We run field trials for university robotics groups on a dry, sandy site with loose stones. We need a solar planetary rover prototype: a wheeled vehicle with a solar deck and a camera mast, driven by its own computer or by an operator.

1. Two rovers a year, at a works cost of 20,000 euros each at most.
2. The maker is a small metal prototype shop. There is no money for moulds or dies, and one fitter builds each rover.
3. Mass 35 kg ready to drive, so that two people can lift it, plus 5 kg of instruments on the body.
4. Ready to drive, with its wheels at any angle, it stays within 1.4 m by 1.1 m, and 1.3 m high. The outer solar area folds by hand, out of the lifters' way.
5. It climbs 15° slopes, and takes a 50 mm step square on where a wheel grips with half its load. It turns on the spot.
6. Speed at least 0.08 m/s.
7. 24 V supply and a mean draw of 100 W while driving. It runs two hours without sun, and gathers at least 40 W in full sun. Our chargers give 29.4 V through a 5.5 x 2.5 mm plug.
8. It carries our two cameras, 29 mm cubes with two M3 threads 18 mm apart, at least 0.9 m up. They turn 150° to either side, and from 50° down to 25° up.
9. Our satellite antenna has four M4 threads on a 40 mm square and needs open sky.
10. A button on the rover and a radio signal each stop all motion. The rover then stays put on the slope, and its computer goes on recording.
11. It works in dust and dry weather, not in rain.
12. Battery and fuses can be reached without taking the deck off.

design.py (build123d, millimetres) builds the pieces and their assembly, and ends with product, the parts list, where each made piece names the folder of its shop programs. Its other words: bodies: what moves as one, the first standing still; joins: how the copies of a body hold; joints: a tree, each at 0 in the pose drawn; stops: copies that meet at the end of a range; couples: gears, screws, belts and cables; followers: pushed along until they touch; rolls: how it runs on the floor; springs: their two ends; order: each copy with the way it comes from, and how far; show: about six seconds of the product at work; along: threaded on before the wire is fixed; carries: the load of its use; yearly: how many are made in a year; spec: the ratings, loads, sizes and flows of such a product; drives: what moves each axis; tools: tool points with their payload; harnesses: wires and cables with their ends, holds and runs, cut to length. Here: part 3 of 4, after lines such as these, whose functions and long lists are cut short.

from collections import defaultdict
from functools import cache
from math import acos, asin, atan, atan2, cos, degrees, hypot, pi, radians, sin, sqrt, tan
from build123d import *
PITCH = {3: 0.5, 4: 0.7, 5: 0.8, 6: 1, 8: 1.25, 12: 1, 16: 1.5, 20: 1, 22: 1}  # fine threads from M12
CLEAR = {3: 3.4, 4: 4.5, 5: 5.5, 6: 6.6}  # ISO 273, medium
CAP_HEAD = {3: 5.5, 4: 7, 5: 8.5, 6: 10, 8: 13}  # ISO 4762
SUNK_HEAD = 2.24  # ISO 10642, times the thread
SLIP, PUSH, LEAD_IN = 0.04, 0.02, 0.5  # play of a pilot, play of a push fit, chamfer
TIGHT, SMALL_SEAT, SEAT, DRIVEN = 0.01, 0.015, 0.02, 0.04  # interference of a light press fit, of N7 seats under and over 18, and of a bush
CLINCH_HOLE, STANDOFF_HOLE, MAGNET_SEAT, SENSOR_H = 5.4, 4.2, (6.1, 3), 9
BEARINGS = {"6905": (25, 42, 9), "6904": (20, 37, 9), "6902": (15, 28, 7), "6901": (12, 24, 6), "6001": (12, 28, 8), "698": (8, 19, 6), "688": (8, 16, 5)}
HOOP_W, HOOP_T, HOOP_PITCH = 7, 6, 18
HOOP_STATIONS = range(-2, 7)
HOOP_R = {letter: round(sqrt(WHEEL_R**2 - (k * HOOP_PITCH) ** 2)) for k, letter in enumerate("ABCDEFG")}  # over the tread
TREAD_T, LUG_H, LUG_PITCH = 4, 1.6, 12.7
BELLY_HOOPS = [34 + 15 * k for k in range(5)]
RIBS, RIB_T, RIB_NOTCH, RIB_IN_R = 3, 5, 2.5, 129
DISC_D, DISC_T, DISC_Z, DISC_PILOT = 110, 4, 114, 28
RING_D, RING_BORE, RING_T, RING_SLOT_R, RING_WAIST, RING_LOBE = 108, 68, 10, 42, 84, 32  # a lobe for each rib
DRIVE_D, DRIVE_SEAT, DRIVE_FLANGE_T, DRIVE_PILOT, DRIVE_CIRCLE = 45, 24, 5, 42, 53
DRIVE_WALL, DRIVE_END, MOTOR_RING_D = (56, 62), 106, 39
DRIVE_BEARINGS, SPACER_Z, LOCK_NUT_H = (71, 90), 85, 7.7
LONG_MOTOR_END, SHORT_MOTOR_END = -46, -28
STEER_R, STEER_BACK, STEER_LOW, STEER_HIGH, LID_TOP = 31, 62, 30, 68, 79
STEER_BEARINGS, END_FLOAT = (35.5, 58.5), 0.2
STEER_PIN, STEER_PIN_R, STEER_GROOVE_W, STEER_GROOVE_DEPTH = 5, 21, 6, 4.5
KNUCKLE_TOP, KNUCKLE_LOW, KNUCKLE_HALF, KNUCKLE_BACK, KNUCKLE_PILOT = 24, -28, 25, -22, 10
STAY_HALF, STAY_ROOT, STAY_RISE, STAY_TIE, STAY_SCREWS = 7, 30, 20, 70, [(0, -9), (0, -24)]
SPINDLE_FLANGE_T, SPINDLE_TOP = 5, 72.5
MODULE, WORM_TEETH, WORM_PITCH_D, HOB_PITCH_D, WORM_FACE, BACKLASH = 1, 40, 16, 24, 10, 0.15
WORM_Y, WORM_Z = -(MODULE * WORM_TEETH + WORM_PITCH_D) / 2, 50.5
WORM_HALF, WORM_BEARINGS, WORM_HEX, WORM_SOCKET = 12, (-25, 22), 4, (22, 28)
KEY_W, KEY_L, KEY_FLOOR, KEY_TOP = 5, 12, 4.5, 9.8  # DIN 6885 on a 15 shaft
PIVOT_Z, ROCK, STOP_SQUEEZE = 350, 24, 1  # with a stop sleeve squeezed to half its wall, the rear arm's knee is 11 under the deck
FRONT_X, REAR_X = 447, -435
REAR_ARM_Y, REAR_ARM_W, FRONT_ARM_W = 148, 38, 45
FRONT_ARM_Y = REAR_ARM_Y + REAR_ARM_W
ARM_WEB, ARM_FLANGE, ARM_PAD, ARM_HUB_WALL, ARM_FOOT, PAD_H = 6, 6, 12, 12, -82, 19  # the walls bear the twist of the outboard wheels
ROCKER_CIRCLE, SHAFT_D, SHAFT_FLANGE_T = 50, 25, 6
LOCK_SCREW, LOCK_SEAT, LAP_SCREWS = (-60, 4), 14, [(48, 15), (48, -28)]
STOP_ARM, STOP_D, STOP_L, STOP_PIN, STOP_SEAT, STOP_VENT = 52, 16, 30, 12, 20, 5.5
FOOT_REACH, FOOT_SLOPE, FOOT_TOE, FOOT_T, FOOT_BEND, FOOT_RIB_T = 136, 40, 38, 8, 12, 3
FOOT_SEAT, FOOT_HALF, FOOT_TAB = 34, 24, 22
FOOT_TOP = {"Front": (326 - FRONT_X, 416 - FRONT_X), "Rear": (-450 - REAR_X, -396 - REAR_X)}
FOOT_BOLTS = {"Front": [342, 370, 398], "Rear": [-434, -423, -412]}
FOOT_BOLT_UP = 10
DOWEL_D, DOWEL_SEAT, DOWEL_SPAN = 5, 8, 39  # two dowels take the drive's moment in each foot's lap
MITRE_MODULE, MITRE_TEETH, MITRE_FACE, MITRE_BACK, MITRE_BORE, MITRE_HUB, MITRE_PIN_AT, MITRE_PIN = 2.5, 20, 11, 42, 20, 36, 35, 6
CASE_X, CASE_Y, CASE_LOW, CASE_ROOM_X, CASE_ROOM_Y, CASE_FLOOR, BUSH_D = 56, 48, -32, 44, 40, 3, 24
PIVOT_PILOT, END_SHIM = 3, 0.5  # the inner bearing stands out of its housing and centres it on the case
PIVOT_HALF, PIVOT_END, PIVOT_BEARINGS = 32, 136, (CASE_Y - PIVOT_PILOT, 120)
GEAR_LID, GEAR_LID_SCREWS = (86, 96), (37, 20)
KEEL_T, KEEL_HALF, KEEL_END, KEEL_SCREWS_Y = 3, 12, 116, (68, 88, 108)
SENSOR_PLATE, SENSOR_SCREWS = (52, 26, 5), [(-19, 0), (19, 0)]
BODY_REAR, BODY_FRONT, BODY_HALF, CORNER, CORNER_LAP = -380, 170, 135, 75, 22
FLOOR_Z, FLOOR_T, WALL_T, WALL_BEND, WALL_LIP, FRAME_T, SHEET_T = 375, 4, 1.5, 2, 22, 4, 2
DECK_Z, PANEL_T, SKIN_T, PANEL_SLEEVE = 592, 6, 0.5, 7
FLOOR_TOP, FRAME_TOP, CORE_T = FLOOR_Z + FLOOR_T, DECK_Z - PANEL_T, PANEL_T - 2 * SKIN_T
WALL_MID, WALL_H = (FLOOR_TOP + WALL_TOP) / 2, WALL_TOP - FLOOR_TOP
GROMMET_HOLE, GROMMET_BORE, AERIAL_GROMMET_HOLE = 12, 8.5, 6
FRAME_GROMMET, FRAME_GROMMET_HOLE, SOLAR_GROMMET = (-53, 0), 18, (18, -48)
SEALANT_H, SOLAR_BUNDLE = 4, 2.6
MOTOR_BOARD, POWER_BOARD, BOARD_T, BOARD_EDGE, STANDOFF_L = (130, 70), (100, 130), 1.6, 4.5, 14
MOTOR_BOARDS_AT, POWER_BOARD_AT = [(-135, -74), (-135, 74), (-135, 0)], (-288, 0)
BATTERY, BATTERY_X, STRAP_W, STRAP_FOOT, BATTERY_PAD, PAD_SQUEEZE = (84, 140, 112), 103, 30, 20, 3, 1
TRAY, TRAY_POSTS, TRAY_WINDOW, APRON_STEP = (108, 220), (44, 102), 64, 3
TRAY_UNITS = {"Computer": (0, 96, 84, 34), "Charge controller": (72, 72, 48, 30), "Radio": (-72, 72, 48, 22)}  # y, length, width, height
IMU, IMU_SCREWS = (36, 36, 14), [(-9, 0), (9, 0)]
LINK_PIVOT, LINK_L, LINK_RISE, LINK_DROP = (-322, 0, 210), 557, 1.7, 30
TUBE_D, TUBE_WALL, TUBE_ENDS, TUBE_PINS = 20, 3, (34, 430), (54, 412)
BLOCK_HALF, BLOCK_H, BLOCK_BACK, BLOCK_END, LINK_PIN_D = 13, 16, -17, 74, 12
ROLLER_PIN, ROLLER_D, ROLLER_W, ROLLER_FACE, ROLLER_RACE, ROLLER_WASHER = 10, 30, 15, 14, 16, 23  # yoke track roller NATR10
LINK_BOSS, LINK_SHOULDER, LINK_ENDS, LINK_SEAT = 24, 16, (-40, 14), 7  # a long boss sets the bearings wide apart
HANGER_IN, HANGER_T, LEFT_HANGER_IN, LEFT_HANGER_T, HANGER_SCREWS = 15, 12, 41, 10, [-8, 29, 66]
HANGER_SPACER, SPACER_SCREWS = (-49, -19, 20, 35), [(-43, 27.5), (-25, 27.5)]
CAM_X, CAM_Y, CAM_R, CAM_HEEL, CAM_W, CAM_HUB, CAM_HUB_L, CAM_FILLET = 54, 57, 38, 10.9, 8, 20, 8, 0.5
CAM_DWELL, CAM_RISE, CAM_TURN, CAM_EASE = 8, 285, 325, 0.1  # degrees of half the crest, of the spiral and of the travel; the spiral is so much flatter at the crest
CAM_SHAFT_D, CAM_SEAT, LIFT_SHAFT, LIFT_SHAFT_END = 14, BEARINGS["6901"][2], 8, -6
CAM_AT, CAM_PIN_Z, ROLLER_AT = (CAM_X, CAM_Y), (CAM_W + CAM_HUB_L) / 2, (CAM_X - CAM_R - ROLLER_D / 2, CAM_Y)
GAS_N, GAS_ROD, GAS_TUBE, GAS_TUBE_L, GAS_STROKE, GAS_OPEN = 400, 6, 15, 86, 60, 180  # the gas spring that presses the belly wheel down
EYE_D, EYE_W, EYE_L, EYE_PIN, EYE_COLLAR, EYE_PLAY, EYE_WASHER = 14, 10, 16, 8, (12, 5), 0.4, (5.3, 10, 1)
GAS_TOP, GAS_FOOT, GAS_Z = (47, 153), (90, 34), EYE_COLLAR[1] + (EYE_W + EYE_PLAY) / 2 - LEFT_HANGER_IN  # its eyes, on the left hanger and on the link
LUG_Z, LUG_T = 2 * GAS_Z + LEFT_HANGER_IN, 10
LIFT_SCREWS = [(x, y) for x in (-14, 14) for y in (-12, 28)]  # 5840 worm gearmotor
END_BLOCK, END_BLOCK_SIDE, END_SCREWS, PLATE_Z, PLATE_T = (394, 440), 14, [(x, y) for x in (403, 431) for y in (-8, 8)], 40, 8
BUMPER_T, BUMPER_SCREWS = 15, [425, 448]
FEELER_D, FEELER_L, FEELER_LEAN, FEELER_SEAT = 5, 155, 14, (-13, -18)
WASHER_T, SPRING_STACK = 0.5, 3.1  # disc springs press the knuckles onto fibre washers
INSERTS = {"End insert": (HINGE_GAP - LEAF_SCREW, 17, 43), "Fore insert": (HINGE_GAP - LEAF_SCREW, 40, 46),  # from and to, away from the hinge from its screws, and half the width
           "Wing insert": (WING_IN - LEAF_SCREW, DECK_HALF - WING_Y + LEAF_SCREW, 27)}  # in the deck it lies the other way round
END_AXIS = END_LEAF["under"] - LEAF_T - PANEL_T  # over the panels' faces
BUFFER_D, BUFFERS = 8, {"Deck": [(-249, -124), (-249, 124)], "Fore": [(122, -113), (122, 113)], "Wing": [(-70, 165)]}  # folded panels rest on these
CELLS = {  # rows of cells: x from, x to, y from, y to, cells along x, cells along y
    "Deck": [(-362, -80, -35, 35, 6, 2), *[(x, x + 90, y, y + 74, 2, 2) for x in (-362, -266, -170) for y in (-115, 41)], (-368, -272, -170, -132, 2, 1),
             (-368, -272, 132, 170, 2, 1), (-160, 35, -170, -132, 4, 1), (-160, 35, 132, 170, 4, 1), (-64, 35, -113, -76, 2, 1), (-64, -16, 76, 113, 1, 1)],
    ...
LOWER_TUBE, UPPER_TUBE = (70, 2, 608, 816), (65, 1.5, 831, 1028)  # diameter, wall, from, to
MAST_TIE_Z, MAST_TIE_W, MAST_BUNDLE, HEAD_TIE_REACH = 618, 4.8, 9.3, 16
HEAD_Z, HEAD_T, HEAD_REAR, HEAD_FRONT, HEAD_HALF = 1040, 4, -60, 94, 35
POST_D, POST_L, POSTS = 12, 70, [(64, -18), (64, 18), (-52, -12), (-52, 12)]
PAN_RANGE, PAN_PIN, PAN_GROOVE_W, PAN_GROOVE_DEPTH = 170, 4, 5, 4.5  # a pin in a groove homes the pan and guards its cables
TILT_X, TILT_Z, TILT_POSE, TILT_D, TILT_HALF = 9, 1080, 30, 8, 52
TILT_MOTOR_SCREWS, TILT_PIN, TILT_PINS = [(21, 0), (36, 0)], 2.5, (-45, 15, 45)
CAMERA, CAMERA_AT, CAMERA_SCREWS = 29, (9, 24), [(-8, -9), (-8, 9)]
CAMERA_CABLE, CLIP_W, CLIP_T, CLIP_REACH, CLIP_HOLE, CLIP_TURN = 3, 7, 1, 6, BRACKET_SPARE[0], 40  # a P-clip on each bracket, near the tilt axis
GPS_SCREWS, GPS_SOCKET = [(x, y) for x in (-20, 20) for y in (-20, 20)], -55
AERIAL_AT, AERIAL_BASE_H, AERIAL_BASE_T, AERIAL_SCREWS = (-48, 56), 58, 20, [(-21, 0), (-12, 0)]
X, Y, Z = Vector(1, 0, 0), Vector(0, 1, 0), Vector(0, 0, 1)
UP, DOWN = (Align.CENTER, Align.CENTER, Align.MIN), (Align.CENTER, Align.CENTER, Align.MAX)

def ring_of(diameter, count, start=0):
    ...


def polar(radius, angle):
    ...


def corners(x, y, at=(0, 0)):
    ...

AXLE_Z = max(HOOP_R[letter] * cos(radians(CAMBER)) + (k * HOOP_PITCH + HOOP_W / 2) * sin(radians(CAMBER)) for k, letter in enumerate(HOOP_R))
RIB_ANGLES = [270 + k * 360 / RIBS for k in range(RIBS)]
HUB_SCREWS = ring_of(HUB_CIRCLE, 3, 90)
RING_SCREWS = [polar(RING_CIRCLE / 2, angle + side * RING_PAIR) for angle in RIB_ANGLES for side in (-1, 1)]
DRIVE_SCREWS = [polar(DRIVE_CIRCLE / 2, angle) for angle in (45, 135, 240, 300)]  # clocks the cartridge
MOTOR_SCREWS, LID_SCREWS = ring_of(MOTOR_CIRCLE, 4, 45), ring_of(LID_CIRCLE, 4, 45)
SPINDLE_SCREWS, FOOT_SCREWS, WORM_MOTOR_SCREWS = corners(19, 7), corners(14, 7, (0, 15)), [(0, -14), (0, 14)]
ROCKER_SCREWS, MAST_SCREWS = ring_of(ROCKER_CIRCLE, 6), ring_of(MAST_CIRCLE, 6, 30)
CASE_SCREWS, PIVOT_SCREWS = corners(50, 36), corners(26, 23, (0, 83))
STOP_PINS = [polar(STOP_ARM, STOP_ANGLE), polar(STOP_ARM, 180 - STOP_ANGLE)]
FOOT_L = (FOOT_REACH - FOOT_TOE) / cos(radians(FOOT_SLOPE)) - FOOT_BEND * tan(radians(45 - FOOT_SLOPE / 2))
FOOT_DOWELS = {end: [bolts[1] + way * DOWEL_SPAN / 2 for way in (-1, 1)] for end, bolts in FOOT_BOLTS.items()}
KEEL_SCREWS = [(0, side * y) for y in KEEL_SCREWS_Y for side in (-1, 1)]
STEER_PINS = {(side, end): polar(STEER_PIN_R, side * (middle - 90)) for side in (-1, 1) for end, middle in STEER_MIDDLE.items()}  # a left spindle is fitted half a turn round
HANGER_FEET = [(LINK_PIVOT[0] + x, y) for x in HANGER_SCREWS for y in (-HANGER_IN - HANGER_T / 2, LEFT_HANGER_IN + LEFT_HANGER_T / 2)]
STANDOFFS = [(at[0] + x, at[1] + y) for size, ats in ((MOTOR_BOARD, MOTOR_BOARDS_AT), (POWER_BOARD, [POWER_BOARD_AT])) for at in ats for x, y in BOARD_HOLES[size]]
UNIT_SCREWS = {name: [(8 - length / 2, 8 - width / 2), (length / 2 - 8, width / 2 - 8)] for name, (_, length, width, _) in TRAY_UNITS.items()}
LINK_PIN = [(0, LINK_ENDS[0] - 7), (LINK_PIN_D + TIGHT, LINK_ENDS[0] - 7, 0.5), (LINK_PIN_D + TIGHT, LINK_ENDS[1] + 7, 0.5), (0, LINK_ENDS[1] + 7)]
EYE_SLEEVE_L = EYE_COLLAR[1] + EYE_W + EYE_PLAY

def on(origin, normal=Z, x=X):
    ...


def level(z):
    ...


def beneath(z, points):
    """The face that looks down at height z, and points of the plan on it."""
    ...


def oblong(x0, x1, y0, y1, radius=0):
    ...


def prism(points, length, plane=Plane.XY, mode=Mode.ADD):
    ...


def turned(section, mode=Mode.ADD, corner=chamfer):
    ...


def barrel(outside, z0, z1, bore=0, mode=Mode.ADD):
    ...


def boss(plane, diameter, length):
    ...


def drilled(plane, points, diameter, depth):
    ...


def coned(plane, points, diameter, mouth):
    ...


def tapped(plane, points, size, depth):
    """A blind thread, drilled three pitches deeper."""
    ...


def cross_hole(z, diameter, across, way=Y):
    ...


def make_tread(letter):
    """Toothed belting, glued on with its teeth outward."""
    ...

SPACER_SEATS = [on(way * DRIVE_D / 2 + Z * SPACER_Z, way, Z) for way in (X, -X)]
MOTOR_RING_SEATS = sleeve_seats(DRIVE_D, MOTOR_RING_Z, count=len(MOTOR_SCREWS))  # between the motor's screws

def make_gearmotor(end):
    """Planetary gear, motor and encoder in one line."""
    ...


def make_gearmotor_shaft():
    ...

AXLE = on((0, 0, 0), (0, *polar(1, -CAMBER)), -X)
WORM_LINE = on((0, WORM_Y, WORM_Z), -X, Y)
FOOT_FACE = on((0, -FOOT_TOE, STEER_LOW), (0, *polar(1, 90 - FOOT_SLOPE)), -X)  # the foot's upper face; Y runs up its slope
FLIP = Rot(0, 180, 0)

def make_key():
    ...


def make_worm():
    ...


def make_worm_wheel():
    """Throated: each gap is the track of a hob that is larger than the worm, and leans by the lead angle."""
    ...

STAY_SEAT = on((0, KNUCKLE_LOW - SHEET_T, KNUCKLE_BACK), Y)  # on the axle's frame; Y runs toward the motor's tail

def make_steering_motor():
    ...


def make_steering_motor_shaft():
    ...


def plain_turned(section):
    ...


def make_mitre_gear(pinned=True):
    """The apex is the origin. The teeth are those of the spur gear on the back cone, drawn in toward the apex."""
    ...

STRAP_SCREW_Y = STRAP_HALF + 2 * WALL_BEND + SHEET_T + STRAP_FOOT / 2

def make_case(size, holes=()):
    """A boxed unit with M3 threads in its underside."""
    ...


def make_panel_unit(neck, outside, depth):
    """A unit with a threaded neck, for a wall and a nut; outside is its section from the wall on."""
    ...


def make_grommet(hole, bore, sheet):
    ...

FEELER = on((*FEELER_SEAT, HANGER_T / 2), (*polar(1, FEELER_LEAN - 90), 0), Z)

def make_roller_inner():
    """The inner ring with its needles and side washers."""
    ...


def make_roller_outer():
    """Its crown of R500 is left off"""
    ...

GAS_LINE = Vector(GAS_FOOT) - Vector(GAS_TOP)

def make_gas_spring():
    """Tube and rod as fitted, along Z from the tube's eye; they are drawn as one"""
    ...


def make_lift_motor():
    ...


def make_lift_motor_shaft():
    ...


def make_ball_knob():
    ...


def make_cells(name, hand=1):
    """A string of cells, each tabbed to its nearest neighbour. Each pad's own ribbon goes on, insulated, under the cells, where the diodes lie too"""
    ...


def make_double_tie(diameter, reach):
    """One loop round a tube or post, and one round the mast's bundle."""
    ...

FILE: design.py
def make_camera():
    """It looks along X, and stands on its threads."""
    with BuildPart() as part:
        Box(CAMERA, CAMERA, CAMERA, align=UP)
        front = on((CAMERA / 2, 0, CAMERA / 2), X, Y)
        for start, diameter, length in ((0, 26, 8), (8, 32, 10), (18, 42, 7)):
            boss(front.offset(start), diameter, length)
        coned(front.offset(25), [(0, 0)], 26, 38)
        drilled(*beneath(0, CAMERA_SCREWS), 3, 7)
    return part.part


def make_cable_clip():
    """A P-clip; its cable runs along Y."""
    eye = on((CLIP_REACH, CLIP_W / 2, CLIP_T + CAMERA_CABLE / 2), Y)
    with BuildPart() as part:
        prism([(-CLIP_W / 2, -CLIP_W / 2, 3), (CLIP_REACH, -CLIP_W / 2), (CLIP_REACH, CLIP_W / 2), (-CLIP_W / 2, CLIP_W / 2, 3)], 2 * CLIP_T)
        boss(eye.offset(-CLIP_W), CAMERA_CABLE + 2 * CLIP_T, CLIP_W)
        drilled(eye, [(0, 0)], CAMERA_CABLE, CLIP_W)
        drilled(level(2 * CLIP_T), [(0, 0)], CLEAR[3], 2 * CLIP_T)
    return part.part


def make_tilt_motor():
    axle = on((TILT_X, 11, TILT_Z - HEAD_Z - HEAD_T), Y)
    with BuildPart() as part:
        prism([(-7, 0), (42, 0), (42, 34, 4), (26, 52, 10), (-7, 52, 12)], 22, Plane.XZ.offset(-11))
        boss(on((42, 0, 18), X, Y), 21, 26)
        drilled(axle, [(0, 0)], 16 + SLIP, 22)
        drilled(*beneath(0, TILT_MOTOR_SCREWS), 3, 8)
    return part.part


def make_tilt_motor_hub():
    with BuildPart() as part:
        barrel(16, -11, 19, TILT_D)
        cross_hole(TILT_PINS[1], TILT_PIN, 16)
    return part.part


def make_gps_antenna():
    with BuildPart() as part:
        with BuildSketch(Plane.XZ):
            with BuildLine():
                Polyline((0, 52), (0, 0), (49, 0), (52, 3), (57, 25), (59, 26), (59, 27), (58, 27), (58, 31), (59, 31), (59, 32))  # with the seam of its dome
                ThreePointArc((59, 32), (57, 38), (51, 42))
                ThreePointArc((51, 42), (26, 49), (0, 52))
            make_face()
        revolve(axis=Axis.Z)
        prism(oblong(GPS_SOCKET, -46, -8, 8, 2), 21, level(1))
        drilled(*beneath(0, GPS_SCREWS), 4, 8)
    return part.part


def make_aerial_base():
    with BuildPart() as part:
        prism([(-27, 0), (9, 0), (9, AERIAL_BASE_H, 2), (-12, AERIAL_BASE_H, 6), (-25, 36, 10)], AERIAL_BASE_T)
        tapped(on((0, 0, AERIAL_BASE_T / 2), -Y), AERIAL_SCREWS, 4, 11)
        tapped(on((0, AERIAL_BASE_H, AERIAL_BASE_T / 2), Y), [(0, 0)], 6, 14)
        drilled(on((0, 0, AERIAL_BASE_T / 2), -Y), [(0, 0)], CLEAR[4], AERIAL_BASE_H)
    return part.part


def make_aerial():
    with BuildPart() as part:
        turned([(0, -12), (6, -12, 0.6), (6, 0), (14, 0), (14, 22, 1), (11, 22), (10, 280, 3), (0, 280)])
    return part.part


# ======== Standard parts

def make_screw(standard, size, length):
    tip = [(0, -length), (size, -length, 0.12 * size)]
    with BuildPart() as part:
        if standard == "ISO4762":
            top = size
            turned([*tip, (size, 0), (CAP_HEAD[size], 0), (CAP_HEAD[size], top, 0.1 * size), (0, top)])
        elif standard == "ISO7380":
            top = 0.55 * size
            turned([*tip, (size, 0), (1.9 * size, 0), (1.9 * size, 0.15 * top), (1.6 * size, 0.62 * top), (0.9 * size, top), (0, top)])
        else:
            top = 0
            turned([*tip, (size, -(SUNK_HEAD - 1) * size / 2), (SUNK_HEAD * size, 0), (0, 0)])
        prism(ring_of((0.92 if standard == "ISO4762" else 0.72) * size, 6), -0.4 * size, level(top), Mode.SUBTRACT)
    return part.part


def make_nut(size, flats, height):
    with BuildPart() as part:
        prism(ring_of(flats / cos(pi / 6), 6), height)
        turned([(size, 0), (flats, 0), (flats + height, height / 2), (flats, height), (size, height)], Mode.INTERSECT)
    return part.part


def make_lock_nut():
    with BuildPart() as part:
        turned([(20, 0), (32, 0, 1), (32, LOCK_NUT_H - 2), (25, LOCK_NUT_H), (20, LOCK_NUT_H)])
        with PolarLocations(16, 4):
            Box(4, 4, 2 * LOCK_NUT_H, mode=Mode.SUBTRACT)
    return part.part


def make_ring(bore, outside, width):
    with BuildPart() as part:
        barrel(outside, 0, width, bore)
    return part.part


def make_inner_ring(number):
    bore, outside, width = BEARINGS[number]
    land = bore + 0.32 * (outside - bore)
    return plain_turned([(bore, 0, 0.3), (land, 0), (land, width), (bore, width, 0.3)])


def make_outer_ring(number):
    bore, outside, width = BEARINGS[number]
    inside = bore + 0.32 * (outside - bore) + 0.1
    return plain_turned([(inside, 0), (outside, 0, 0.3), (outside, width, 0.3), (inside, width)])


def make_seal(bore, outside, width):
    return plain_turned([(bore, 0), (bore + 2, 0), (bore + 2, width - 1.5), (outside - 2, width - 1.5), (outside - 2, 0), (outside, 0), (outside, width), (bore + 1, width), (bore, 1)])


def make_dowel(diameter, length):
    return plain_turned([(0, 0), (diameter, 0, 0.3), (diameter, length, 0.3), (0, length)])


def make_spring_pin(diameter, length):
    """Its coils are drawn as one wall, nearly closed to their hole"""
    return plain_turned([(0.6 * diameter, 0), (diameter + DRIVEN, 0, 0.3), (diameter + DRIVEN, length, 0.3), (0.6 * diameter, length)])


def make_clinch_nut():
    return plain_turned([(4, -0.9), (CLINCH_HOLE, -0.9), (CLINCH_HOLE, 0), (7.9, 0), (7.9, 2), (4, 2)])


# ======== Parts list

AL, SHEET, STEEL, BRONZE = "aluminium 6061-T6", "aluminium 5052-H32", "stainless steel 303", "phosphor bronze"
STRONG_AL, HARD_STEEL, LAMINATE = "aluminium 7075-T6", "stainless steel 420", "phenolic laminate"
CLEAR_AL, BLACK_AL, GREY_AL, WHITE = "anodised aluminium", "black anodised", "#6e7378 anodised", "white paint"
HANDS = {-1: "Right", 1: "Left"}
MADE = {
    (AL, CLEAR_AL): ["Hub disc", "Bearing spacer", "Motor ring", "Steering housing", "Steering lid", "Pivot housing", "Gear case", "Keel", "Sensor plate", "Floor", "Top frame", "Link block",
                     "End block", "Wheel plate", "End leaf", "Wing leaf", "Mast foot", "Mast collar", "Lower tube", "Upper tube", "Pan sleeve", "Lower head plate",
                     "Upper head plate", "Post", "Pillow block", "Hanger spacer", *[f"{hand} {piece}" for hand in HANDS.values() for piece in ("rear arm", "front arm", "hanger")]],
    (AL, BLACK_AL): ["Drive housing", "Knuckle", "Tilt wedge"],
    (SHEET, CLEAR_AL): ["Front foot rib", "Rear foot rib", "Front wall", "Rear wall", "Gear lid", "Tray", "Battery strap", "Lead stay", "Mast bearer",
                        *[f"{hand} {piece}" for hand in HANDS.values() for piece in ("front foot", "rear foot", "wall", "camera bracket")]],
    (AL, GREY_AL): ["Wheel rib", "Belly rib", "Hub ring", *[f"Hoop {letter}" for letter in HOOP_R]],
    (STRONG_AL, CLEAR_AL): ["Hub shaft", "Bearing sleeve", "Half shaft", "Doubler"],
    (STRONG_AL, BLACK_AL): ["Link tube"],
    (STRONG_AL, WHITE): [f"{name} panel" for name in CELLS],  # the two skins of each sandwich
    (LAMINATE, "#6b5a42 plastic"): list(INSERTS),
    ("foam", "#77786e plastic"): [f"{name} core" for name in CELLS],  # rigid structural foam
    (STEEL, "stainless steel"): ["Spindle", "Cross shaft", "Mesh shim", "Link pin", "Cam shaft", "Eye sleeve"],
    (HARD_STEEL, "stainless steel"): ["Tilt shaft", "Lift cam"],
    (BRONZE, "bronze"): ["Bush"],
    ("acetal (POM)", "black plastic"): ["Bumper", "Aerial base"],
    ("rubber EPDM", "black rubber"): ["Stop sleeve", "Battery mat", "Feeler"],
    ("foam", "black rubber"): ["Battery pad", "Battery buffer"],
    ("felt", "black felt"): ["Vent filter"],
    ("FR4", "green plastic"): ["Motor board", "Power board"],
}
PIECES = {name: {"folder": name.lower().replace(" ", "_"), "material": material, "finish": finish} for (material, finish), names in MADE.items() for name in names}
MODELS = {name: (globals()["make_" + piece["folder"]],) for name, piece in PIECES.items()}


def thread(size, z0, z1, at=(0, 0), male=False):
    return {"male": male, "d": size, "pitch": PITCH[size], "from": [*at, z0], "to": [*at, z1]}


def buy(name, sold_as, model, **facts):
    PIECES[name], MODELS[name] = {"bought": sold_as, **facts}, model
    return name


def buy_motor(name, sold_as, case, shaft, grams, threads=()):
    buy(name, sold_as, case, finish="black paint", material="steel", grams=grams[0], threads=list(threads))
    buy(name + " shaft", sold_as, shaft, finish="steel", material="steel", grams=grams[1])


for number in BEARINGS:
    listed = {"6905": 42, "6904": 37, "6901": 11, "6001": 22, "688": 4}.get(number)  # grams of the sealed sizes; the open ones run in the steering gear's grease
    for ring, model, share in (("inner", make_inner_ring, 0.3), ("outer", make_outer_ring, 0.7)):
        facts = dict(finish="steel", material="bearing steel", grams=round(listed * share)) if listed else {}
        buy(f"Bearing {number} {ring}", "ball bearing {}-2RS, {} x {} x {}".format(number, *BEARINGS[number]) if listed else f"BEARING {number}", (model, number), **facts)
# The seals are drawn as fitted, without the 0.2 that their rubber stands over their seats
for name, size in (("Hub seal", (25, 37, 5)), ("Steering seal", (18, 24, 4)), ("Pivot seal", (30, 42, 6))):
    buy(name, "radial shaft seal {} x {} x {} NBR".format(*size), (make_seal, *size), finish="black rubber", material="rubber NBR", grams=size[2])
for name, size in (("Grommet", (GROMMET_HOLE, GROMMET_BORE, FLOOR_T)), ("Mast grommet", (FRAME_GROMMET_HOLE, FRAME_GROMMET_HOLE - 4, FRAME_T)),
                   ("Aerial grommet", (AERIAL_GROMMET_HOLE, 3, FRAME_T))):
    buy(name, "rubber grommet for a {} hole, bore {}, sheet {}".format(*size), (make_grommet, *size), finish="black rubber", material="rubber EPDM", grams=2)
for name, bundle, bore in (("Mast sealant", MAST_BUNDLE + 0.2, FRAME_GROMMET_HOLE - 4), ("Solar sealant", SOLAR_BUNDLE, GROMMET_BORE)):  # it runs between the cables too
    buy(name, "polyurethane sealant", (make_ring, bundle, bore, SEALANT_H), finish="black rubber", material="polyurethane", grams=0.4)
for name, sold_as, grams in (("Computer", "fanless computer 12 V 15 W with CAN, USB and Ethernet", 380), ("Radio", "radio modem 2.4 GHz 12 V 3 W with stop contact", 90),
                             ("Charge controller", "buck-boost MPPT charge controller, two inputs of 12 to 60 V, 29.4 V 3 A out", 150)):
    buy(name, sold_as, (make_case, TRAY_UNITS[name][1:], UNIT_SCREWS[name]), finish=BLACK_AL, material="aluminium", grams=grams, threads=[thread(3, 0, 8, at) for at in UNIT_SCREWS[name]])
for name, hand, piece in [(name, 1, f"{name} cells") for name in ("Deck", "Fore", "Nose", "Tail")] + [
        (name, side * way, f"{HANDS[side]} {name.lower()} cells") for side in HANDS for name, way in (("Wing", 1), ("Tip", -1))]:
    buy(piece, f"laminated string of {sum(row[4] * row[5] for row in CELLS[name])} silicon solar cells, 0.6 A, with a bypass diode to every four", (make_cells, name, hand),
        finish="#47527f plastic", material="silicon", grams=round(sum((row[1] - row[0]) * (row[3] - row[2]) for row in CELLS[name]) / 900))
FACE_THREADS = [thread(3, DRIVE_WALL[0], DRIVE_WALL[0] - 8, at) for at in MOTOR_SCREWS]
buy_motor("Wheel motor", "planetary gear motor 36 mm 24 V 20 W 1014:1 with 500-line encoder and sealed M8 socket", (make_gearmotor, LONG_MOTOR_END), (make_gearmotor_shaft,), (360, 23), FACE_THREADS)
buy_motor("Short motor", "planetary gear motor 36 mm 24 V 12 W 720:1 with 500-line encoder and sealed M8 socket", (make_gearmotor, SHORT_MOTOR_END), (make_gearmotor_shaft,), (290, 23), FACE_THREADS)
buy_motor("Steering motor", "flange gear motor 22 mm 24 V 15 W 29:1 with encoder and sealed M8 socket", (make_steering_motor,), (make_steering_motor_shaft,), (95, 3))
buy_motor("Lift motor", "self-locking worm gear motor 5840 24 V 15 W 1000:1 with encoder, sealed M8 socket and cross-drilled shaft", (make_lift_motor,), (make_lift_motor_shaft,), (340, 20), [thread(4, 0, 8, at) for at in LIFT_SCREWS])
buy_motor("Tilt motor", "hollow-shaft worm gear motor 24 V 4 W 1000:1 with encoder, home switch and sealed M8 socket", (make_tilt_motor,), (make_tilt_motor_hub,), (130, 34), [thread(3, 0, 8, at) for at in TILT_MOTOR_SCREWS])
for name, model, grams in (("Cam roller inner", make_roller_inner, 20), ("Cam roller outer", make_roller_outer, 44)):
    buy(name, f"sealed yoke track roller, needle bearing NATR10-PP, {ROLLER_PIN} x {ROLLER_D} x {ROLLER_W}", (model,), finish="steel", material="bearing steel", grams=grams)
buy("Gas spring", f"gas spring {GAS_N} N, {GAS_ROD}/{GAS_TUBE}, stroke {GAS_STROKE}, {GAS_OPEN} between its eyes when open, damped as it extends", (make_gas_spring,),
    finish="black paint", material="steel", grams=78)
buy("Roller pin", f"hardened dowel pin {ROLLER_PIN} h6 x {2 * BLOCK_HALF}", (make_dowel, ROLLER_PIN, 2 * BLOCK_HALF), finish="steel", material="bearing steel", grams=16)
buy("Eye washer", "ISO7089 M5", (make_ring, *EYE_WASHER))
buy("Worm", "ground worm shaft module 1, one start, hardened to 55 HRC, ends finished to 8 with a hexagon socket", (make_worm,), finish="steel", material="alloy steel 42CrMo4", grams=55)
buy("Worm wheel", "throated worm wheel module 1, 40 teeth, 11 N m at 200 worm rpm, finished to bore 15 with a keyway", (make_worm_wheel,), finish="bronze", material=BRONZE, grams=105)
buy("Mitre gear", "mitre bevel gear module 2.5, 20 teeth, finished to bore 20 with a pin hole", (make_mitre_gear,), finish="blackened steel", material="steel C45", grams=160)
buy("Idler gear", "mitre bevel gear module 2.5, 20 teeth, bronze-bushed bore 20", (make_mitre_gear, False), finish="blackened steel", material="steel C45", grams=165)
for letter in HOOP_R:
    buy(f"Tread {letter}", f"open toothed belting 12.7 pitch x {HOOP_W}, {round(2 * pi * (HOOP_R[letter] - TREAD_T))} long", (make_tread, letter), finish="black rubber",
        material="rubber CR", grams=round(HOOP_R[letter] / 5))
buy("Angle sensor", "12-bit magnetic absolute angle sensor M12x1, 3.3 V, with sealed M5 socket", (plain_turned, [(0, -5), (12, -5, 0.6), (12, 0), (18, 0), (18, SENSOR_H, 1), (0, SENSOR_H)]),
    finish="black plastic", material="PBT", grams=7, threads=[thread(12, 0, -5, male=True)])
buy("Lock nut", "slotted bearing lock nut M20x1 with nylon insert", (make_lock_nut,), finish="steel", material="steel", grams=23, threads=[thread(20, 0, LOCK_NUT_H)])
buy("Stop pin", f"hardened dowel pin DIN 6325, {STOP_PIN} m6 x {STOP_SEAT + STOP_L}", (make_dowel, STOP_PIN + TIGHT, STOP_SEAT + STOP_L), finish="steel", material="bearing steel", grams=44)
buy("Dowel", f"ISO2338 {DOWEL_D}x{DOWEL_SEAT + FOOT_T}", (make_dowel, DOWEL_D, DOWEL_SEAT + FOOT_T), finish="stainless steel")
buy("Key", "parallel key DIN 6885 A 5x5x12", (make_key,), finish="steel", material="steel C45", grams=2)
buy("Shim", "spacer ring 8 x 10 x 3", (make_ring, TILT_D + 0.1, 10, 3), finish="stainless steel", material="stainless steel", grams=0.6)
buy("End shim", f"shim ring {SHAFT_D} x 29 x {END_SHIM}, picked to take up the end play", (make_ring, SHAFT_D + 0.1, 29, END_SHIM), finish="steel", material="steel", grams=0.6)
buy("Friction washer", f"vulcanised fibre washer 3.2 x 7 x {WASHER_T}", (make_ring, 3.2, 7, WASHER_T), finish="dark grey plastic", material="vulcanised fibre", grams=0.02)
buy("Disc springs", f"six disc springs 8 x 3.2 x 0.5, in two nests of three: 3.4 free, 1050 N at {SPRING_STACK}", (make_ring, 3.2, 8, SPRING_STACK), finish="steel", material="spring steel", grams=1)
buy("Panel sleeve", f"spacer sleeve 4.5 x {PANEL_SLEEVE} x {CORE_T:g}", (make_ring, CLEAR[4], PANEL_SLEEVE, CORE_T), finish="aluminium", material="aluminium", grams=0.3)
buy("Ball knob", "push-on ball knob DIN 319, 16 x 5", (make_ball_knob,), finish="light grey plastic", material="PA6", grams=3)
buy("Battery", "lithium battery pack 24 V 10 Ah with protection board, thermistor and 20 A fuse", (make_case, BATTERY), finish="blue plastic", material="PVC", grams=1700)
buy("Inertial unit", "inertial measurement unit, USB 5 V", (make_case, IMU, IMU_SCREWS), finish="red paint", material="aluminium", grams=25, threads=[thread(3, 0, 8, at) for at in IMU_SCREWS])
buy("Stop button", "emergency stop button 22 mm, latching, 1 NC 3 A", (make_panel_unit, 22, [(29, 0), (29, 10), (18, 10), (18, 16), (38, 16), (38, 28, 4), (0, 28)], 34),
    finish="red plastic", material="PA6", grams=45, threads=[thread(22, 0, -10, male=True)])
buy("Main switch", "sealed toggle switch 12 mm, 30 V 20 A", (make_panel_unit, 12, [(17, 0), (17, 3), (12, 3), (12, 9), (4, 9), (6, 26, 1), (0, 26)], 24),
    finish="black plastic", material="PA6", grams=25, threads=[thread(12, 0, -10, male=True)])
buy("Tether socket", "M12 panel feed-through, 4 pins, Ethernet", (make_panel_unit, 16, [(21, 0), (21, 3), (14, 3), (14, 12), (0, 12)], 20),
    finish="nickel", material="brass", grams=18, threads=[thread(16, 0, -10, male=True)])
buy("Charge socket", "sealed DC panel socket 5.5 x 2.5 with cap, 30 V 5 A, for a 29.4 V mains charger", (make_panel_unit, 12, [(16, 0), (16, 9, 1), (0, 9)], 18),
    finish="black plastic", material="PA6", grams=9, threads=[thread(12, 0, -10, male=True)])
for name, size in (("Stop button", 22), ("Main switch", 12), ("Charge socket", 12), ("Tether socket", 16)):
    buy(name + " nut", f"panel nut M{size}x{PITCH[size]}", (make_nut, size, size + 5, 3), finish="nickel", material="brass", grams=4, threads=[thread(size, 0, 3)])
buy("Camera", "USB camera 29 mm, 5 V 2 W, with C-mount lens", (make_camera,), finish="black paint", material="aluminium", grams=95, threads=[thread(3, 0, 7, at) for at in CAMERA_SCREWS])
buy("GPS antenna", "DGPS smart antenna 12 V 2 W", (make_gps_antenna,), finish="white plastic", material="ASA", grams=480, threads=[thread(4, 0, 8, at) for at in GPS_SCREWS])
buy("Aerial", "rod aerial 2.4 GHz with M6 stud", (make_aerial,), finish="white plastic", material="glass fibre", grams=45, threads=[thread(6, 0, -12, male=True)])
buy("Mast tie", "double-loop cable tie 4.8 x 370", (make_double_tie, LOWER_TUBE[0], -FRAME_GROMMET[0]), finish="white plastic", material="PA6", grams=2)
buy("Head tie", "double-loop cable tie 4.8 x 200", (make_double_tie, POST_D, HEAD_TIE_REACH), finish="black plastic", material="PA6", grams=0.6)
buy("Cable clip", "nylon P-clip for 3 mm cable, M3", (make_cable_clip,), finish="black plastic", material="PA6", grams=0.3)
buy("Spindle nut", "ISO4035 M12x1", (make_nut, 12, 18, 6))
buy("Hinge nut", "ISO10511 M3", (make_nut, 3, 5.5, 4))
buy("Hinge washer", "ISO7089 M3", (make_ring, 3.2, 7, WASHER_T))
buy("Panel buffer", f"FOOT {BUFFER_D}x{2 * END_AXIS:g}", (plain_turned, [(0, -2 * END_AXIS), (0.84 * BUFFER_D, -2 * END_AXIS), (BUFFER_D, 0), (0, 0)]), finish="white rubber")
buy("Clinch nut", "CLINCH M4", (make_clinch_nut,))
buy("Standoff", f"STANDOFF M3x{STANDOFF_L}", (make_ring, 3, STANDOFF_HOLE, STANDOFF_L))
buy("Magnet", "MAGNET 6x3", (make_dowel, 6, 3))  # magnetised across its diameter
SCREW_KINDS = {"Cap": "ISO4762", "Button": "ISO7380", "Sunk": "ISO10642"}

# ======== Assembly: each bench builds one group in its own frame, in the fitter's order
# Every screw and nut gets medium threadlocker; gears, cam, the gas spring's eyes and seals get grease; housings are warmed to take their bearings.
# On a bearing ring, "glue" is a retaining compound that lets go for service.

PLACES, BODIES = defaultdict(list), defaultdict(list, body=[])
JOINS, JOINTS, STOPS, COUPLES, DRIVES, GROUPS, WHEELS, FOLLOWERS, SPRINGS = [], [], [], [], [], [], [], [], []
HERE = Location()


def point(frame, *at):
    return [round(v, 4) for v in (frame * Pos(*at)).position]


def direction(frame, way):
    return [round(v, 6) for v in (frame * Pos(way)).position - frame.position]


def join(kind, copies, *others):
    JOINS.extend([copy, other, kind] for copy in ([copies] if isinstance(copies, str) else copies) for other in others)


def hinge(name, carrier, frame, way=Z, **facts):
    JOINTS.append({"name": name, "type": "hinge", "on": carrier, "moves": name, "at": point(frame, 0, 0, 0), "axis": direction(frame, way), **facts})


def drive(joint, motor, rated, peak, speed):
    DRIVES.append({"joint": joint, "by": motor, "rated": rated, "peak": peak, "speed": speed, "brake": False})


class Bench:
    def __init__(self, name, frame=HERE, body="body"):
        self.name, self.frame, self.body, self.steps = name, frame, body, []

    def copy(self, piece, place=HERE, body=None):
        PLACES[piece].append(self.frame * (place.location if isinstance(place, Plane) else place))
        BODIES[body or self.body].append(f"{piece}-{len(PLACES[piece])}")
        return BODIES[body or self.body][-1]

    def step(self, copies, way=None, **how):
        """way: from where and how far it comes, or several moves from its place outward."""
        if isinstance(way, list):
            how["path"] = [direction(self.frame, move) for move in way]
        elif way is not None:
            how.update({"from": direction(self.frame, way.normalized()), "travel": round(way.length, 1)})
        self.steps.append({"put": copies, **how})
        return list(copies)

    def put(self, piece, place=HERE, way=None, body=None, **how):
        return self.step([self.copy(piece, place, body)], way, **how)[0]

    def several(self, piece, plane, points, travel, body=None, **how):
        return self.step([self.copy(piece, plane.location * Pos(*at), body) for at in points], plane.z_dir * travel if travel else None, **how)

    def screws(self, kind, size, length, plane, points=((0, 0),), body=None, beyond=2, finish="stainless steel"):
        piece = buy(f"{kind} screw M{size}x{length}", f"{SCREW_KINDS[kind]} M{size}x{length}", (make_screw, SCREW_KINDS[kind], size, length), finish=finish)
        return self.several(piece, plane, points, length + beyond, body)

    def pin(self, diameter, length, plane, tight_in, body=None):
        piece = buy(f"Pin {diameter}x{length}", f"coiled spring pin DIN 7343, {diameter} x {length}", (make_spring_pin, diameter, length), finish="steel", material="spring steel",
                    grams=round(diameter**2 * length / 250, 1))
        join("press", self.put(piece, plane.offset(-length), plane.z_dir * (length + 15), body), tight_in)

    def bearing(self, number, place, way, inner_body, housing=None, fit="press", outer_body=None):
        rings = self.step([self.copy(f"Bearing {number} inner", place, inner_body), self.copy(f"Bearing {number} outer", place, outer_body)], way)
        if housing:
            join(fit, rings[1], housing)
        return rings

    def motor(self, piece, place, way, shaft_body):
        return self.step([self.copy(piece, place), self.copy(piece + " shaft", place, shaft_body)], way)

    def fit(self, bench, way=None):
        GROUPS.append({"group": bench.name, "steps": bench.steps})
        self.step(["@" + bench.name], way)


def cartridge(name, frame, carrier, motor_piece, rating, sleeved=False):
    """The drive of a wheel, or of the pan axis. The housing is open at both ends, so that ram and anvil bear on the very ring that is pressed; the motor slides in last."""
    bench, motor = Bench(name + " cartridge", frame, carrier), Bench(name + " motor", frame, carrier)
    housing = bench.put("Drive housing")
    if sleeved:
        bench.put("Pan sleeve", HERE, 85 * Z)
        bench.screws("Cap", 4, 12, *beneath(DRIVE_SEAT, DRIVE_SCREWS))
    bench.put("Bearing spacer", HERE, 30 * Z)
    for seat in SPACER_SEATS:
        bench.screws("Sunk", 4, 10, seat)
    outer = bench.bearing("6904", level(DRIVE_BEARINGS[1]), 20 * Z, name, housing)
    join("press", bench.put("Hub seal", level(DRIVE_END - 5), 10 * Z), housing)
    shaft = bench.put("Hub shaft", HERE, 50 * Z, name)
    bench.put("Bearing sleeve", HERE, -75 * Z, name)
    inner = bench.bearing("6904", level(DRIVE_BEARINGS[0]), -65 * Z, name, housing)
    join("press", [outer[0], inner[0]], shaft)
    bench.put("Lock nut", level(DRIVE_BEARINGS[0] - LOCK_NUT_H), -55 * Z, name)  # 20 N m, by a tubular pin spanner
    motor.put("Motor ring")
    drive(name, motor.motor(motor_piece, HERE, -30 * Z, name), *rating)
    motor.screws("Sunk", 3, 12, level(DRIVE_WALL[1]), MOTOR_SCREWS)
    bench.fit(motor, -65 * Z)
    for seat in MOTOR_RING_SEATS:
        bench.screws("Sunk", 3, 10, seat)
    if sleeved:
        bench.pin(PAN_PIN, 12, on((DRIVE_CIRCLE / 2, 0, DISC_Z)), shaft, name)
    return bench


def wheel(name, frame, rib_piece, hoops, rolling):
    """The hoops lie in a jig with their butts at a rib, the ribs go into them from inside, and all is TIG welded.
    The hoops are still in the T4 temper then; the cage is aged 8 hours at 175 C before it is anodised and gets its treads."""
    bench = Bench(name + " cage", frame, name)
    rings = bench.step([bench.copy(f"Hoop {letter}", level(z)) for z, letter in hoops])
    ribs = []
    for angle in RIB_ANGLES:
        ribs.append(bench.put(rib_piece, Rot(0, 0, angle) * Plane.XZ.offset(-RIB_T / 2).location, [Vector(*polar(-12, angle)), -170 * Z]))
    join("weld", ribs, *rings, bench.put("Hub ring", level(DISC_Z - RING_T), 20 * Z))
    treads = [bench.put(f"Tread {letter}", level(z), in_place="wound") for z, letter in hoops]
    for tread, ring in zip(treads, rings):
        join("glue", tread, ring)
    bench.put("Hub disc", level(DISC_Z), 10 * Z)
    bench.screws("Button", 3, 12, level(DISC_Z + DISC_T), RING_SCREWS)
    if rolling:
        WHEELS.append([name, treads[rolling]])
    return bench


def steering_frame(side, end):
    x, arm_y = (FRONT_X, FRONT_ARM_Y) if end == "Front" else (REAR_X, REAR_ARM_Y)
    return Pos(x, side * (arm_y + FOOT_REACH), AXLE_Z) * Rot(0, 0, 90 - 90 * side)


STEER_RANGE = {"Front": (-35, 70), "Rear": (-58, 50)}  # of a right wheel; the stop pin meets 2 degrees or more further on, with the rolling cage 5 clear of its foot


def corner(side, end, rocker):
    place = f"{HANDS[side]} {end}".lower()
    steer, worm, roll, frame = place + " steering", place + " worm", place + " wheel", steering_frame(side, end)
    bench = Bench(place + " corner", frame, rocker)
    housing = bench.put("Steering housing")
    join("press", bench.put("Steering seal", on((0, 0, STEER_LOW + 4), -Z), -10 * Z), housing)
    lower = bench.bearing("6902", level(STEER_BEARINGS[0]), 40 * Z, steer)  # both outer rings slide in their seats; the weight keeps the upper one on its shoulder
    far = bench.bearing("698", WORM_LINE.offset(WORM_BEARINGS[0]), -60 * X, worm, housing, "glue")

    pivot, turn = Bench(place + " knuckle", frame, steer), Rot(0, 0, 90 + 90 * side)
    pivot.put("Knuckle", AXLE)
    spindle = pivot.put("Spindle", turn, 10 * Z)
    pivot.screws("Sunk", 4, 12, level(KNUCKLE_TOP + SPINDLE_FLANGE_T), SPINDLE_SCREWS)
    pivot.pin(STEER_PIN, 10, Plane(turn * Pos(*STEER_PINS[side, end], KNUCKLE_TOP + 10)), spindle)
    join("glue", pivot.put("Magnet", level(SPINDLE_TOP - 3), 8 * Z), spindle)
    bench.fit(pivot, -50 * Z)
    bench.put("Key", turn * on((KEY_FLOOR, 0, WORM_Z), X, Z).location, [-5 * side * X, 35 * Z], steer)
    gear = bench.put("Worm wheel", turn * Pos(0, 0, WORM_Z), 35 * Z, steer)
    bench.bearing("6902", level(STEER_BEARINGS[1]), 20 * Z, steer)
    bench.put("Spindle nut", level(STEER_BEARINGS[1] + 7), 10 * Z, steer)
    join("press", lower[0], spindle)
    bench.put("Steering lid", HERE, 20 * Z)
    bench.screws("Sunk", 3, 16, level(LID_TOP), LID_SCREWS)
    bench.put("Angle sensor", level(LID_TOP), 8 * Z)

    screw = bench.put("Worm", WORM_LINE, -60 * X, worm, lead=round(pi * MODULE, 4), at=point(frame, *WORM_LINE.origin))
    near = bench.bearing("698", WORM_LINE.offset(WORM_BEARINGS[1]), -12 * X, worm, housing, "glue")
    join("glue", [far[0], near[0]], screw)
    drive(steer, bench.motor("Steering motor", WORM_LINE.offset(STEER_R), -12 * X, worm), 8, 14, 30)
    bench.screws("Cap", 3, 8, WORM_LINE.offset(STEER_R + 3), WORM_MOTOR_SCREWS)

    shoe = Bench(place + " foot", frame * FOOT_FACE.location, rocker)
    web = shoe.put(f"{HANDS[side]} {end.lower()} foot", level(-FOOT_T))
    for edge in (1,) if end == "Front" else (-1, 1):
        a, b = Vector(-side * edge * (FOOT_HALF - 2), FOOT_SEAT), Vector(-side * (FOOT_TOP[end][edge > 0] - 2 * edge), FOOT_L)
        join("weld", shoe.put(f"{end} foot rib", on(a, (b - a).cross(Z), b - a).offset(-FOOT_RIB_T / 2), 30 * Z), web)  # TIG fillet
    bench.fit(shoe, FOOT_FACE.z_dir * -15)
    bench.screws("Button", 4, 14, Plane(FOOT_FACE.location * FLIP).offset(FOOT_T), FOOT_SCREWS)

    axle = frame * AXLE.location
    bench.fit(cartridge(roll, axle, steer, "Wheel motor", (7, 18, 39)), AXLE.z_dir * 80)
    bench.screws("Cap", 4, 12, AXLE.offset(DRIVE_SEAT + DRIVE_FLANGE_T), DRIVE_SCREWS, steer, 90)
    bench.put("Lead stay", AXLE.location * STAY_SEAT.location, AXLE.y_dir * -30, steer)
    bench.screws("Button", 3, 8, Plane(AXLE.location * STAY_SEAT.location * FLIP), STAY_SCREWS, steer)
    hinge(steer, rocker, frame, range=sorted(-side * limit for limit in STEER_RANGE[end]))
    hinge(worm, rocker, frame * WORM_LINE.location)
    hinge(roll, steer, axle, Z * side)
    COUPLES.append({"follows": worm, "drive": steer, "ratio": WORM_TEETH, "between": [screw, gear]})
    return bench


def arm_frame(side, y):
    return on((0, side * y, PIVOT_Z), Y * side, -X * side).location


def rocker_side(main, side):
    name, hand = f"{HANDS[side]} rocker".lower(), lambda points: [(-side * x, y) for x, y in points]
    frame = arm_frame(side, 0)
    main.put("Mesh shim", frame, Y * 15 * side, name)
    pivot = Bench(name + " pivot", frame)
    housing = pivot.put("Pivot housing")
    rings = [pivot.bearing("6905", level(z), way, name, housing)[0] for z, way in zip(PIVOT_BEARINGS, (-15 * Z, 20 * Z))]
    join("press", pivot.put("Pivot seal", level(PIVOT_END - 6), 10 * Z), housing)
    main.fit(pivot, [Y * 6 * side, -60 * Z])
    main.screws("Cap", 5, 14, level(FLOOR_TOP), [(x, side * y) for x, y in PIVOT_SCREWS])

    arms = Bench(name + " arms", frame, name)
    arm = arms.put(f"{HANDS[side]} rear arm", level(REAR_ARM_Y))
    shaft = arms.put("Half shaft", HERE, -90 * Z)
    arms.screws("Cap", 5, 16, *beneath(REAR_ARM_Y - SHAFT_FLANGE_T, ROCKER_SCREWS))
    front = arms.put(f"{HANDS[side]} front arm", level(FRONT_ARM_Y), 50 * Z)
    arms.screws("Cap", 6, 50, *beneath(REAR_ARM_Y, hand(LAP_SCREWS)))
    arms.screws("Cap", 6, 25, level(FRONT_ARM_Y + LOCK_SEAT), hand([LOCK_SCREW]))
    pins = arms.several("Stop pin", *beneath(REAR_ARM_Y + STOP_SEAT, hand(STOP_PINS)), STOP_SEAT + 5)
    join("press", pins, arm)
    for end, arm_y, piece in (("Front", FRONT_ARM_Y, front), ("Rear", REAR_ARM_Y, arm)):
        join("press", arms.several("Dowel", *beneath(arm_y + DOWEL_SEAT, hand([(x, ARM_FOOT + FOOT_BOLT_UP) for x in FOOT_DOWELS[end]])), DOWEL_SEAT + 5), piece)
    sleeves = arms.several("Stop sleeve", *beneath(REAR_ARM_Y, hand(STOP_PINS)), STOP_L + 5)
    for sleeve, pin in zip(sleeves, pins):
        join("glue", sleeve, pin)
    arms.put("End shim", level(PIVOT_BEARINGS[1] + 9), -115 * Z)
    join("glue", rings, shaft)
    main.fit(arms, Y * 125 * side)
    main.pin(MITRE_PIN, MITRE_HUB, on((0, side * MITRE_PIN_AT, PIVOT_Z + MITRE_HUB / 2)), shaft, name)
    hinge(name, "body", frame, -Z, range=[-ROCK, ROCK], holds_by="load")
    STOPS.extend({"joint": name, "at": at, "between": [sleeve, "Floor-1"]} for sleeve, at in zip(sleeves, (side * ROCK, -side * ROCK)))

    for end, arm_y in (("Front", FRONT_ARM_Y), ("Rear", REAR_ARM_Y)):
        main.fit(corner(side, end, name), [Y * -(FOOT_T + 1) * side, -60 * Z])
        main.screws("Cap", 5, 20, on((0, side * (arm_y - FOOT_T), PIVOT_Z + ARM_FOOT + FOOT_BOLT_UP), -Y * side), [(x, 0) for x in FOOT_BOLTS[end]], name)


def corner_wheels(main):
    hoops = [(k * HOOP_PITCH, "ABCDEFG"[abs(k)]) for k in HOOP_STATIONS]
    for side in HANDS:
        for end in STEER_RANGE:
            name, axle = f"{HANDS[side]} {end} wheel".lower(), steering_frame(side, end) * AXLE.location
            main.fit(wheel(name, axle, "Wheel rib", hoops, HOOP_STATIONS.index(1)), Plane(axle).z_dir * 170)
            main.screws("Cap", 5, 10, Plane(axle).offset(DISC_Z + DISC_T), HUB_SCREWS, name)


def differential(main):
    """Four mitre gears: the two rockers turn equally and oppositely against the body."""
    frame = Pos(0, 0, PIVOT_Z)
    cross = on((0, 0, 0), X, Y).location * Rot(0, 0, 180 / MITRE_TEETH)
    bench = Bench("differential", frame)
    case = bench.put("Gear case")
    for way in (X, -X):
        join("press", bench.put("Bush", on((0, 0, 0), way, Y), [-20 * way, 50 * Z]), case)
    sides = {side: bench.put("Mitre gear", on((0, 0, 0), Y * side, -X * side), [Y * -10 * side, 60 * Z], f"{HANDS[side]} rocker".lower()) for side in HANDS}
    apart = {gear: [0, 11 * side, 0] for side, gear in sides.items()}
    pinion = bench.put("Mitre gear", cross, 60 * Z, "pinion", aside=apart)
    idler = bench.put("Idler gear", cross * FLIP, 60 * Z, "idler", aside=apart)
    shaft = bench.put("Cross shaft", cross, 115 * X, "pinion")
    bench.pin(MITRE_PIN, MITRE_HUB, Plane(cross * on((0, MITRE_HUB / 2, MITRE_PIN_AT), Y).location), shaft, "pinion")
    join("glue", bench.put("Magnet", cross * Pos(0, 0, 1 - CASE_X), -10 * X, "pinion"), shaft)
    back = on(-X * CASE_X, -X, Y)
    bench.put("Sensor plate", back, -10 * X)
    bench.screws("Cap", 3, 10, back.offset(SENSOR_PLATE[2]), SENSOR_SCREWS)
    bench.put("Angle sensor", back.offset(SENSOR_PLATE[2]), -8 * X)
    main.fit(bench, -60 * Z)
    main.screws("Cap", 5, 14, level(FLOOR_TOP), CASE_SCREWS)
    for side in HANDS:
        rocker_side(main, side)
    main.put("Keel", level(PIVOT_Z + CASE_LOW - KEEL_T), -20 * Z)
    main.screws("Cap", 5, 10, *beneath(PIVOT_Z + CASE_LOW - KEEL_T, KEEL_SCREWS))
    hinge("pinion", "body", frame, X)
    hinge("idler", "body", frame, -X)
    COUPLES.append({"follows": "pinion", "drive": "right rocker", "ratio": 1, "between": [pinion, sides[-1]]})
    COUPLES.append({"follows": "idler", "drive": "right rocker", "ratio": 1, "between": [idler, sides[-1]]})
    COUPLES.append({"follows": "left rocker", "drive": "pinion", "ratio": 1, "between": [sides[1], pinion]})
    lid = Bench("gear lid", Pos(0, 0, FLOOR_TOP))
    lid.put("Gear lid")
    lid.put("Inertial unit", level(SHEET_T), 10 * Z)
    lid.screws("Button", 3, 8, *beneath(0, IMU_SCREWS))
    main.fit(lid, 30 * Z)
    main.screws("Button", 3, 8, level(FLOOR_TOP + SHEET_T), corners(*GEAR_LID_SCREWS))


LINK = on(LINK_PIVOT, -Y).location
BELLY_AXLE = on((LINK_L, 0, PLATE_Z + DRIVE_SEAT), -Z, -X)


def eye_screw(bench, seat, body=None):
    """It clamps a sleeve, on which the gas spring's eye turns."""
    bench.put("Eye washer", seat.offset(EYE_SLEEVE_L), seat.z_dir * 8, body)
    bench.screws("Cap", 5, 25, seat.offset(EYE_SLEEVE_L + EYE_WASHER[2]), body=body)


def belly(main):
    """A gas spring presses the link down, so that the belly wheel bears its share of the weight and follows the ground.
    The cam lifts it for turns on the spot and on slopes over 25 degrees. It is parked on its round crest or heel, so that a blow on it turns nothing back into its gear."""
    link, cam_body, face = "belly link", "lift cam", HANGER_IN + HANGER_T
    arm = Bench("belly arm", LINK, link)
    block = arm.put("Link block")
    pin = arm.put("Link pin", HERE, 70 * Z)
    join("press", pin, block)  # shrunk in; it turns only the sensor's magnet
    rings = [arm.bearing("6001", level(z), way, link, outer_body="body") for z, way in ((LINK_ENDS[1], 10 * Z), (LINK_ENDS[0] - BEARINGS["6001"][2], -10 * Z))]
    join("press", [inner for inner, _ in rings], pin)  # on the bare block, where ram and anvil reach both ends of the pin
    join("glue", arm.put("Magnet", level(LINK_PIN[-1][1] - 3), 8 * Z), pin)
    _, roller = arm.step([arm.copy("Cam roller inner", Pos(*ROLLER_AT)), arm.copy("Cam roller outer", Pos(*ROLLER_AT), "cam roller")], 35 * Y)
    join("press", arm.put("Roller pin", Pos(*ROLLER_AT, -BLOCK_HALF), 35 * Z), block)
    tube = arm.put("Link tube", on((0, 0, 0), X, Y), 50 * X)
    end_block = arm.put("End block", HERE, 45 * X)
    join("glue", tube, block, end_block)
    arm.pin(4, 26, on((TUBE_PINS[0], 0, BLOCK_HALF)), block)
    arm.pin(4, 32, on((TUBE_PINS[1], BLOCK_H, 0), Y), end_block)
    plate = arm.put("Wheel plate", level(PLATE_Z), 10 * Z)
    arm.screws("Cap", 5, 20, level(PLATE_Z + PLATE_T), END_SCREWS)
    arm.fit(cartridge("belly wheel", LINK * BELLY_AXLE.location, link, "Short motor", (5, 12, 54)), -60 * Z)
    arm.screws("Cap", 4, 12, BELLY_AXLE.offset(DRIVE_SEAT + DRIVE_FLANGE_T), DRIVE_SCREWS, beyond=90)
    arm.fit(wheel("belly wheel", LINK * BELLY_AXLE.location, "Belly rib", [(z, "G") for z in BELLY_HOOPS], None), -100 * Z)
    arm.screws("Cap", 5, 10, BELLY_AXLE.offset(DISC_Z + DISC_T), HUB_SCREWS, "belly wheel")

    bench = Bench("belly", LINK)
    right = bench.put("Right hanger", level(HANGER_IN))
    journals = [bench.bearing("6901", Pos(*CAM_AT, HANGER_IN), -10 * Z, cam_body, right)[0]]
    motor = bench.motor("Lift motor", Pos(*CAM_AT, face), 80 * Z, cam_body)
    bench.screws("Sunk", 4, 16, *beneath(HANGER_IN, [(CAM_AT[0] + x, CAM_AT[1] + y) for x, y in LIFT_SCREWS]))
    shaft = bench.put("Cam shaft", Pos(*CAM_AT), -35 * Z, cam_body)
    cam = bench.put("Lift cam", Pos(*CAM_AT), -65 * Z, cam_body)
    bench.pin(3, CAM_HUB, on((CAM_X, CAM_Y + CAM_HUB / 2, CAM_PIN_Z), Y), cam, cam_body)
    bench.fit(arm, -70 * Z)
    bench.put("Hanger spacer", HERE, -40 * X)
    bench.screws("Cap", 6, 25, level(face), SPACER_SCREWS)
    cheek, left_face = Bench("left hanger", LINK), -LEFT_HANGER_IN - LEFT_HANGER_T
    left = cheek.put("Left hanger", level(left_face))
    journals.append(cheek.bearing("6901", Pos(*CAM_AT, -LEFT_HANGER_IN - CAM_SEAT), 10 * Z, cam_body, left)[0])
    join("glue", journals, shaft)
    for (_, outer), housing in zip(rings, (right, left)):
        join("glue", outer, housing)
    upper, lower = on((*GAS_TOP, -LEFT_HANGER_IN)), on((*GAS_FOOT, LUG_Z), -Z)
    cheek.put("Eye sleeve", upper, 10 * Z)
    spring = cheek.put("Gas spring", on((*GAS_TOP, GAS_Z), GAS_LINE, Z), 20 * Z)  # rod down; a fitting clamp holds it short until both eyes are on
    eye_screw(cheek, upper)
    cheek.put("Eye sleeve", lower, 15 * Z, link)
    bench.fit(cheek, -15 * Z)
    bench.screws("Cap", 6, 25, *beneath(left_face, SPACER_SCREWS))
    eye_screw(bench, lower, link)
    bench.put("Angle sensor", level(face), 8 * Z)
    seat = Plane(Pos(0, 0, HANGER_IN) * FEELER.location)
    feeler = bench.put("Feeler", seat.offset(-8), seat.z_dir * 15)
    join("glue", feeler, right, bench.put("Ball knob", seat.offset(FEELER_L - 10), seat.z_dir * 15))
    main.fit(bench, -30 * Z)
    main.screws("Cap", 5, 14, level(FLOOR_TOP), HANGER_FEET)
    bumper = main.put("Bumper", LINK * Pos(0, 0, PLATE_Z + (PLATE_T - BUMPER_T) / 2), -40 * Y)
    main.screws("Sunk", 4, 16, level(FLOOR_TOP), [(LINK_PIVOT[0] + x, -PLATE_Z - PLATE_T / 2) for x in BUMPER_SCREWS])
    hinge(link, "body", LINK, -Z, range=[-LINK_RISE, LINK_DROP])  # from the bumper down to where the roller lands on the cam's heel
    STOPS.append({"joint": link, "at": -LINK_RISE, "between": [plate, bumper]})
    hinge(cam_body, "body", LINK * Pos(*CAM_AT), range=[0, CAM_TURN])
    hinge("cam roller", link, LINK * Pos(*ROLLER_AT))
    hinge("belly wheel", link, LINK * BELLY_AXLE.location)
    drive(cam_body, motor, 6, 10, 30)
    FOLLOWERS.append({"joint": link, "between": [roller, cam], "toward": 1})
    SPRINGS.append({"copy": spring, "from": ["body", point(LINK, *GAS_TOP, GAS_Z)], "to": [link, point(LINK, *GAS_FOOT, GAS_Z)]})


FRONT_WALL, REAR_WALL, TRAY_TOP = on((BODY_FRONT, 0, WALL_MID), -X, -Y), on((BODY_REAR, 0, WALL_MID), X, Y), FLOOR_TOP + POST_L + SHEET_T


def equipment(main):
    top = FLOOR_Z + STANDOFF_L
    main.several("Motor board", level(top), MOTOR_BOARDS_AT, 40)
    main.several("Power board", level(top), [POWER_BOARD_AT], 40)
    main.screws("Button", 3, 8, level(top + BOARD_T), STANDOFFS)
    join("glue", main.put("Battery mat", Pos(BATTERY_X, 0, FLOOR_TOP), 30 * Z), "Floor-1")
    main.put("Battery", Pos(BATTERY_X, 0, FLOOR_TOP + BATTERY_PAD), 30 * Z)
    holder = Bench("battery strap", Pos(BATTERY_X, 0, FLOOR_TOP))
    strap = holder.put("Battery strap", level(BATTERY[2] + 2 * BATTERY_PAD - PAD_SQUEEZE))
    feet = [(0, side * STRAP_SCREW_Y) for side in HANDS]
    join("press", holder.several("Clinch nut", level(SHEET_T), feet, 5), strap)
    join("glue", holder.put("Battery pad", level(BATTERY[2] + BATTERY_PAD - PAD_SQUEEZE), -120 * Z), strap)
    main.fit(holder, 125 * Z)
    main.screws("Button", 4, 10, on((BATTERY_X, 0, FLOOR_Z), -Z), feet)
    main.several("Post", level(FLOOR_TOP), corners(*TRAY_POSTS), 20)
    main.screws("Button", 4, 12, *beneath(FLOOR_Z, corners(*TRAY_POSTS)))
    tray = Bench("tray")
    sheet = tray.put("Tray", level(TRAY_TOP - SHEET_T))
    join("glue", tray.put("Battery pad", on((TRAY[0] / 2 + WALL_BEND + SHEET_T, 0, TRAY_TOP - SHEET_T - WALL_BEND - STRAP_W / 2), X, Z), 10 * X), sheet)
    for name, (y, *_) in TRAY_UNITS.items():
        tray.put(name, Pos(0, y, TRAY_TOP), 10 * Z)
        tray.screws("Button", 3, 8, *beneath(TRAY_TOP - SHEET_T, [(u, y + v) for u, v in UNIT_SCREWS[name]]))
    main.fit(tray, 60 * Z)
    main.screws("Button", 4, 10, level(TRAY_TOP), corners(*TRAY_POSTS), beyond=50)
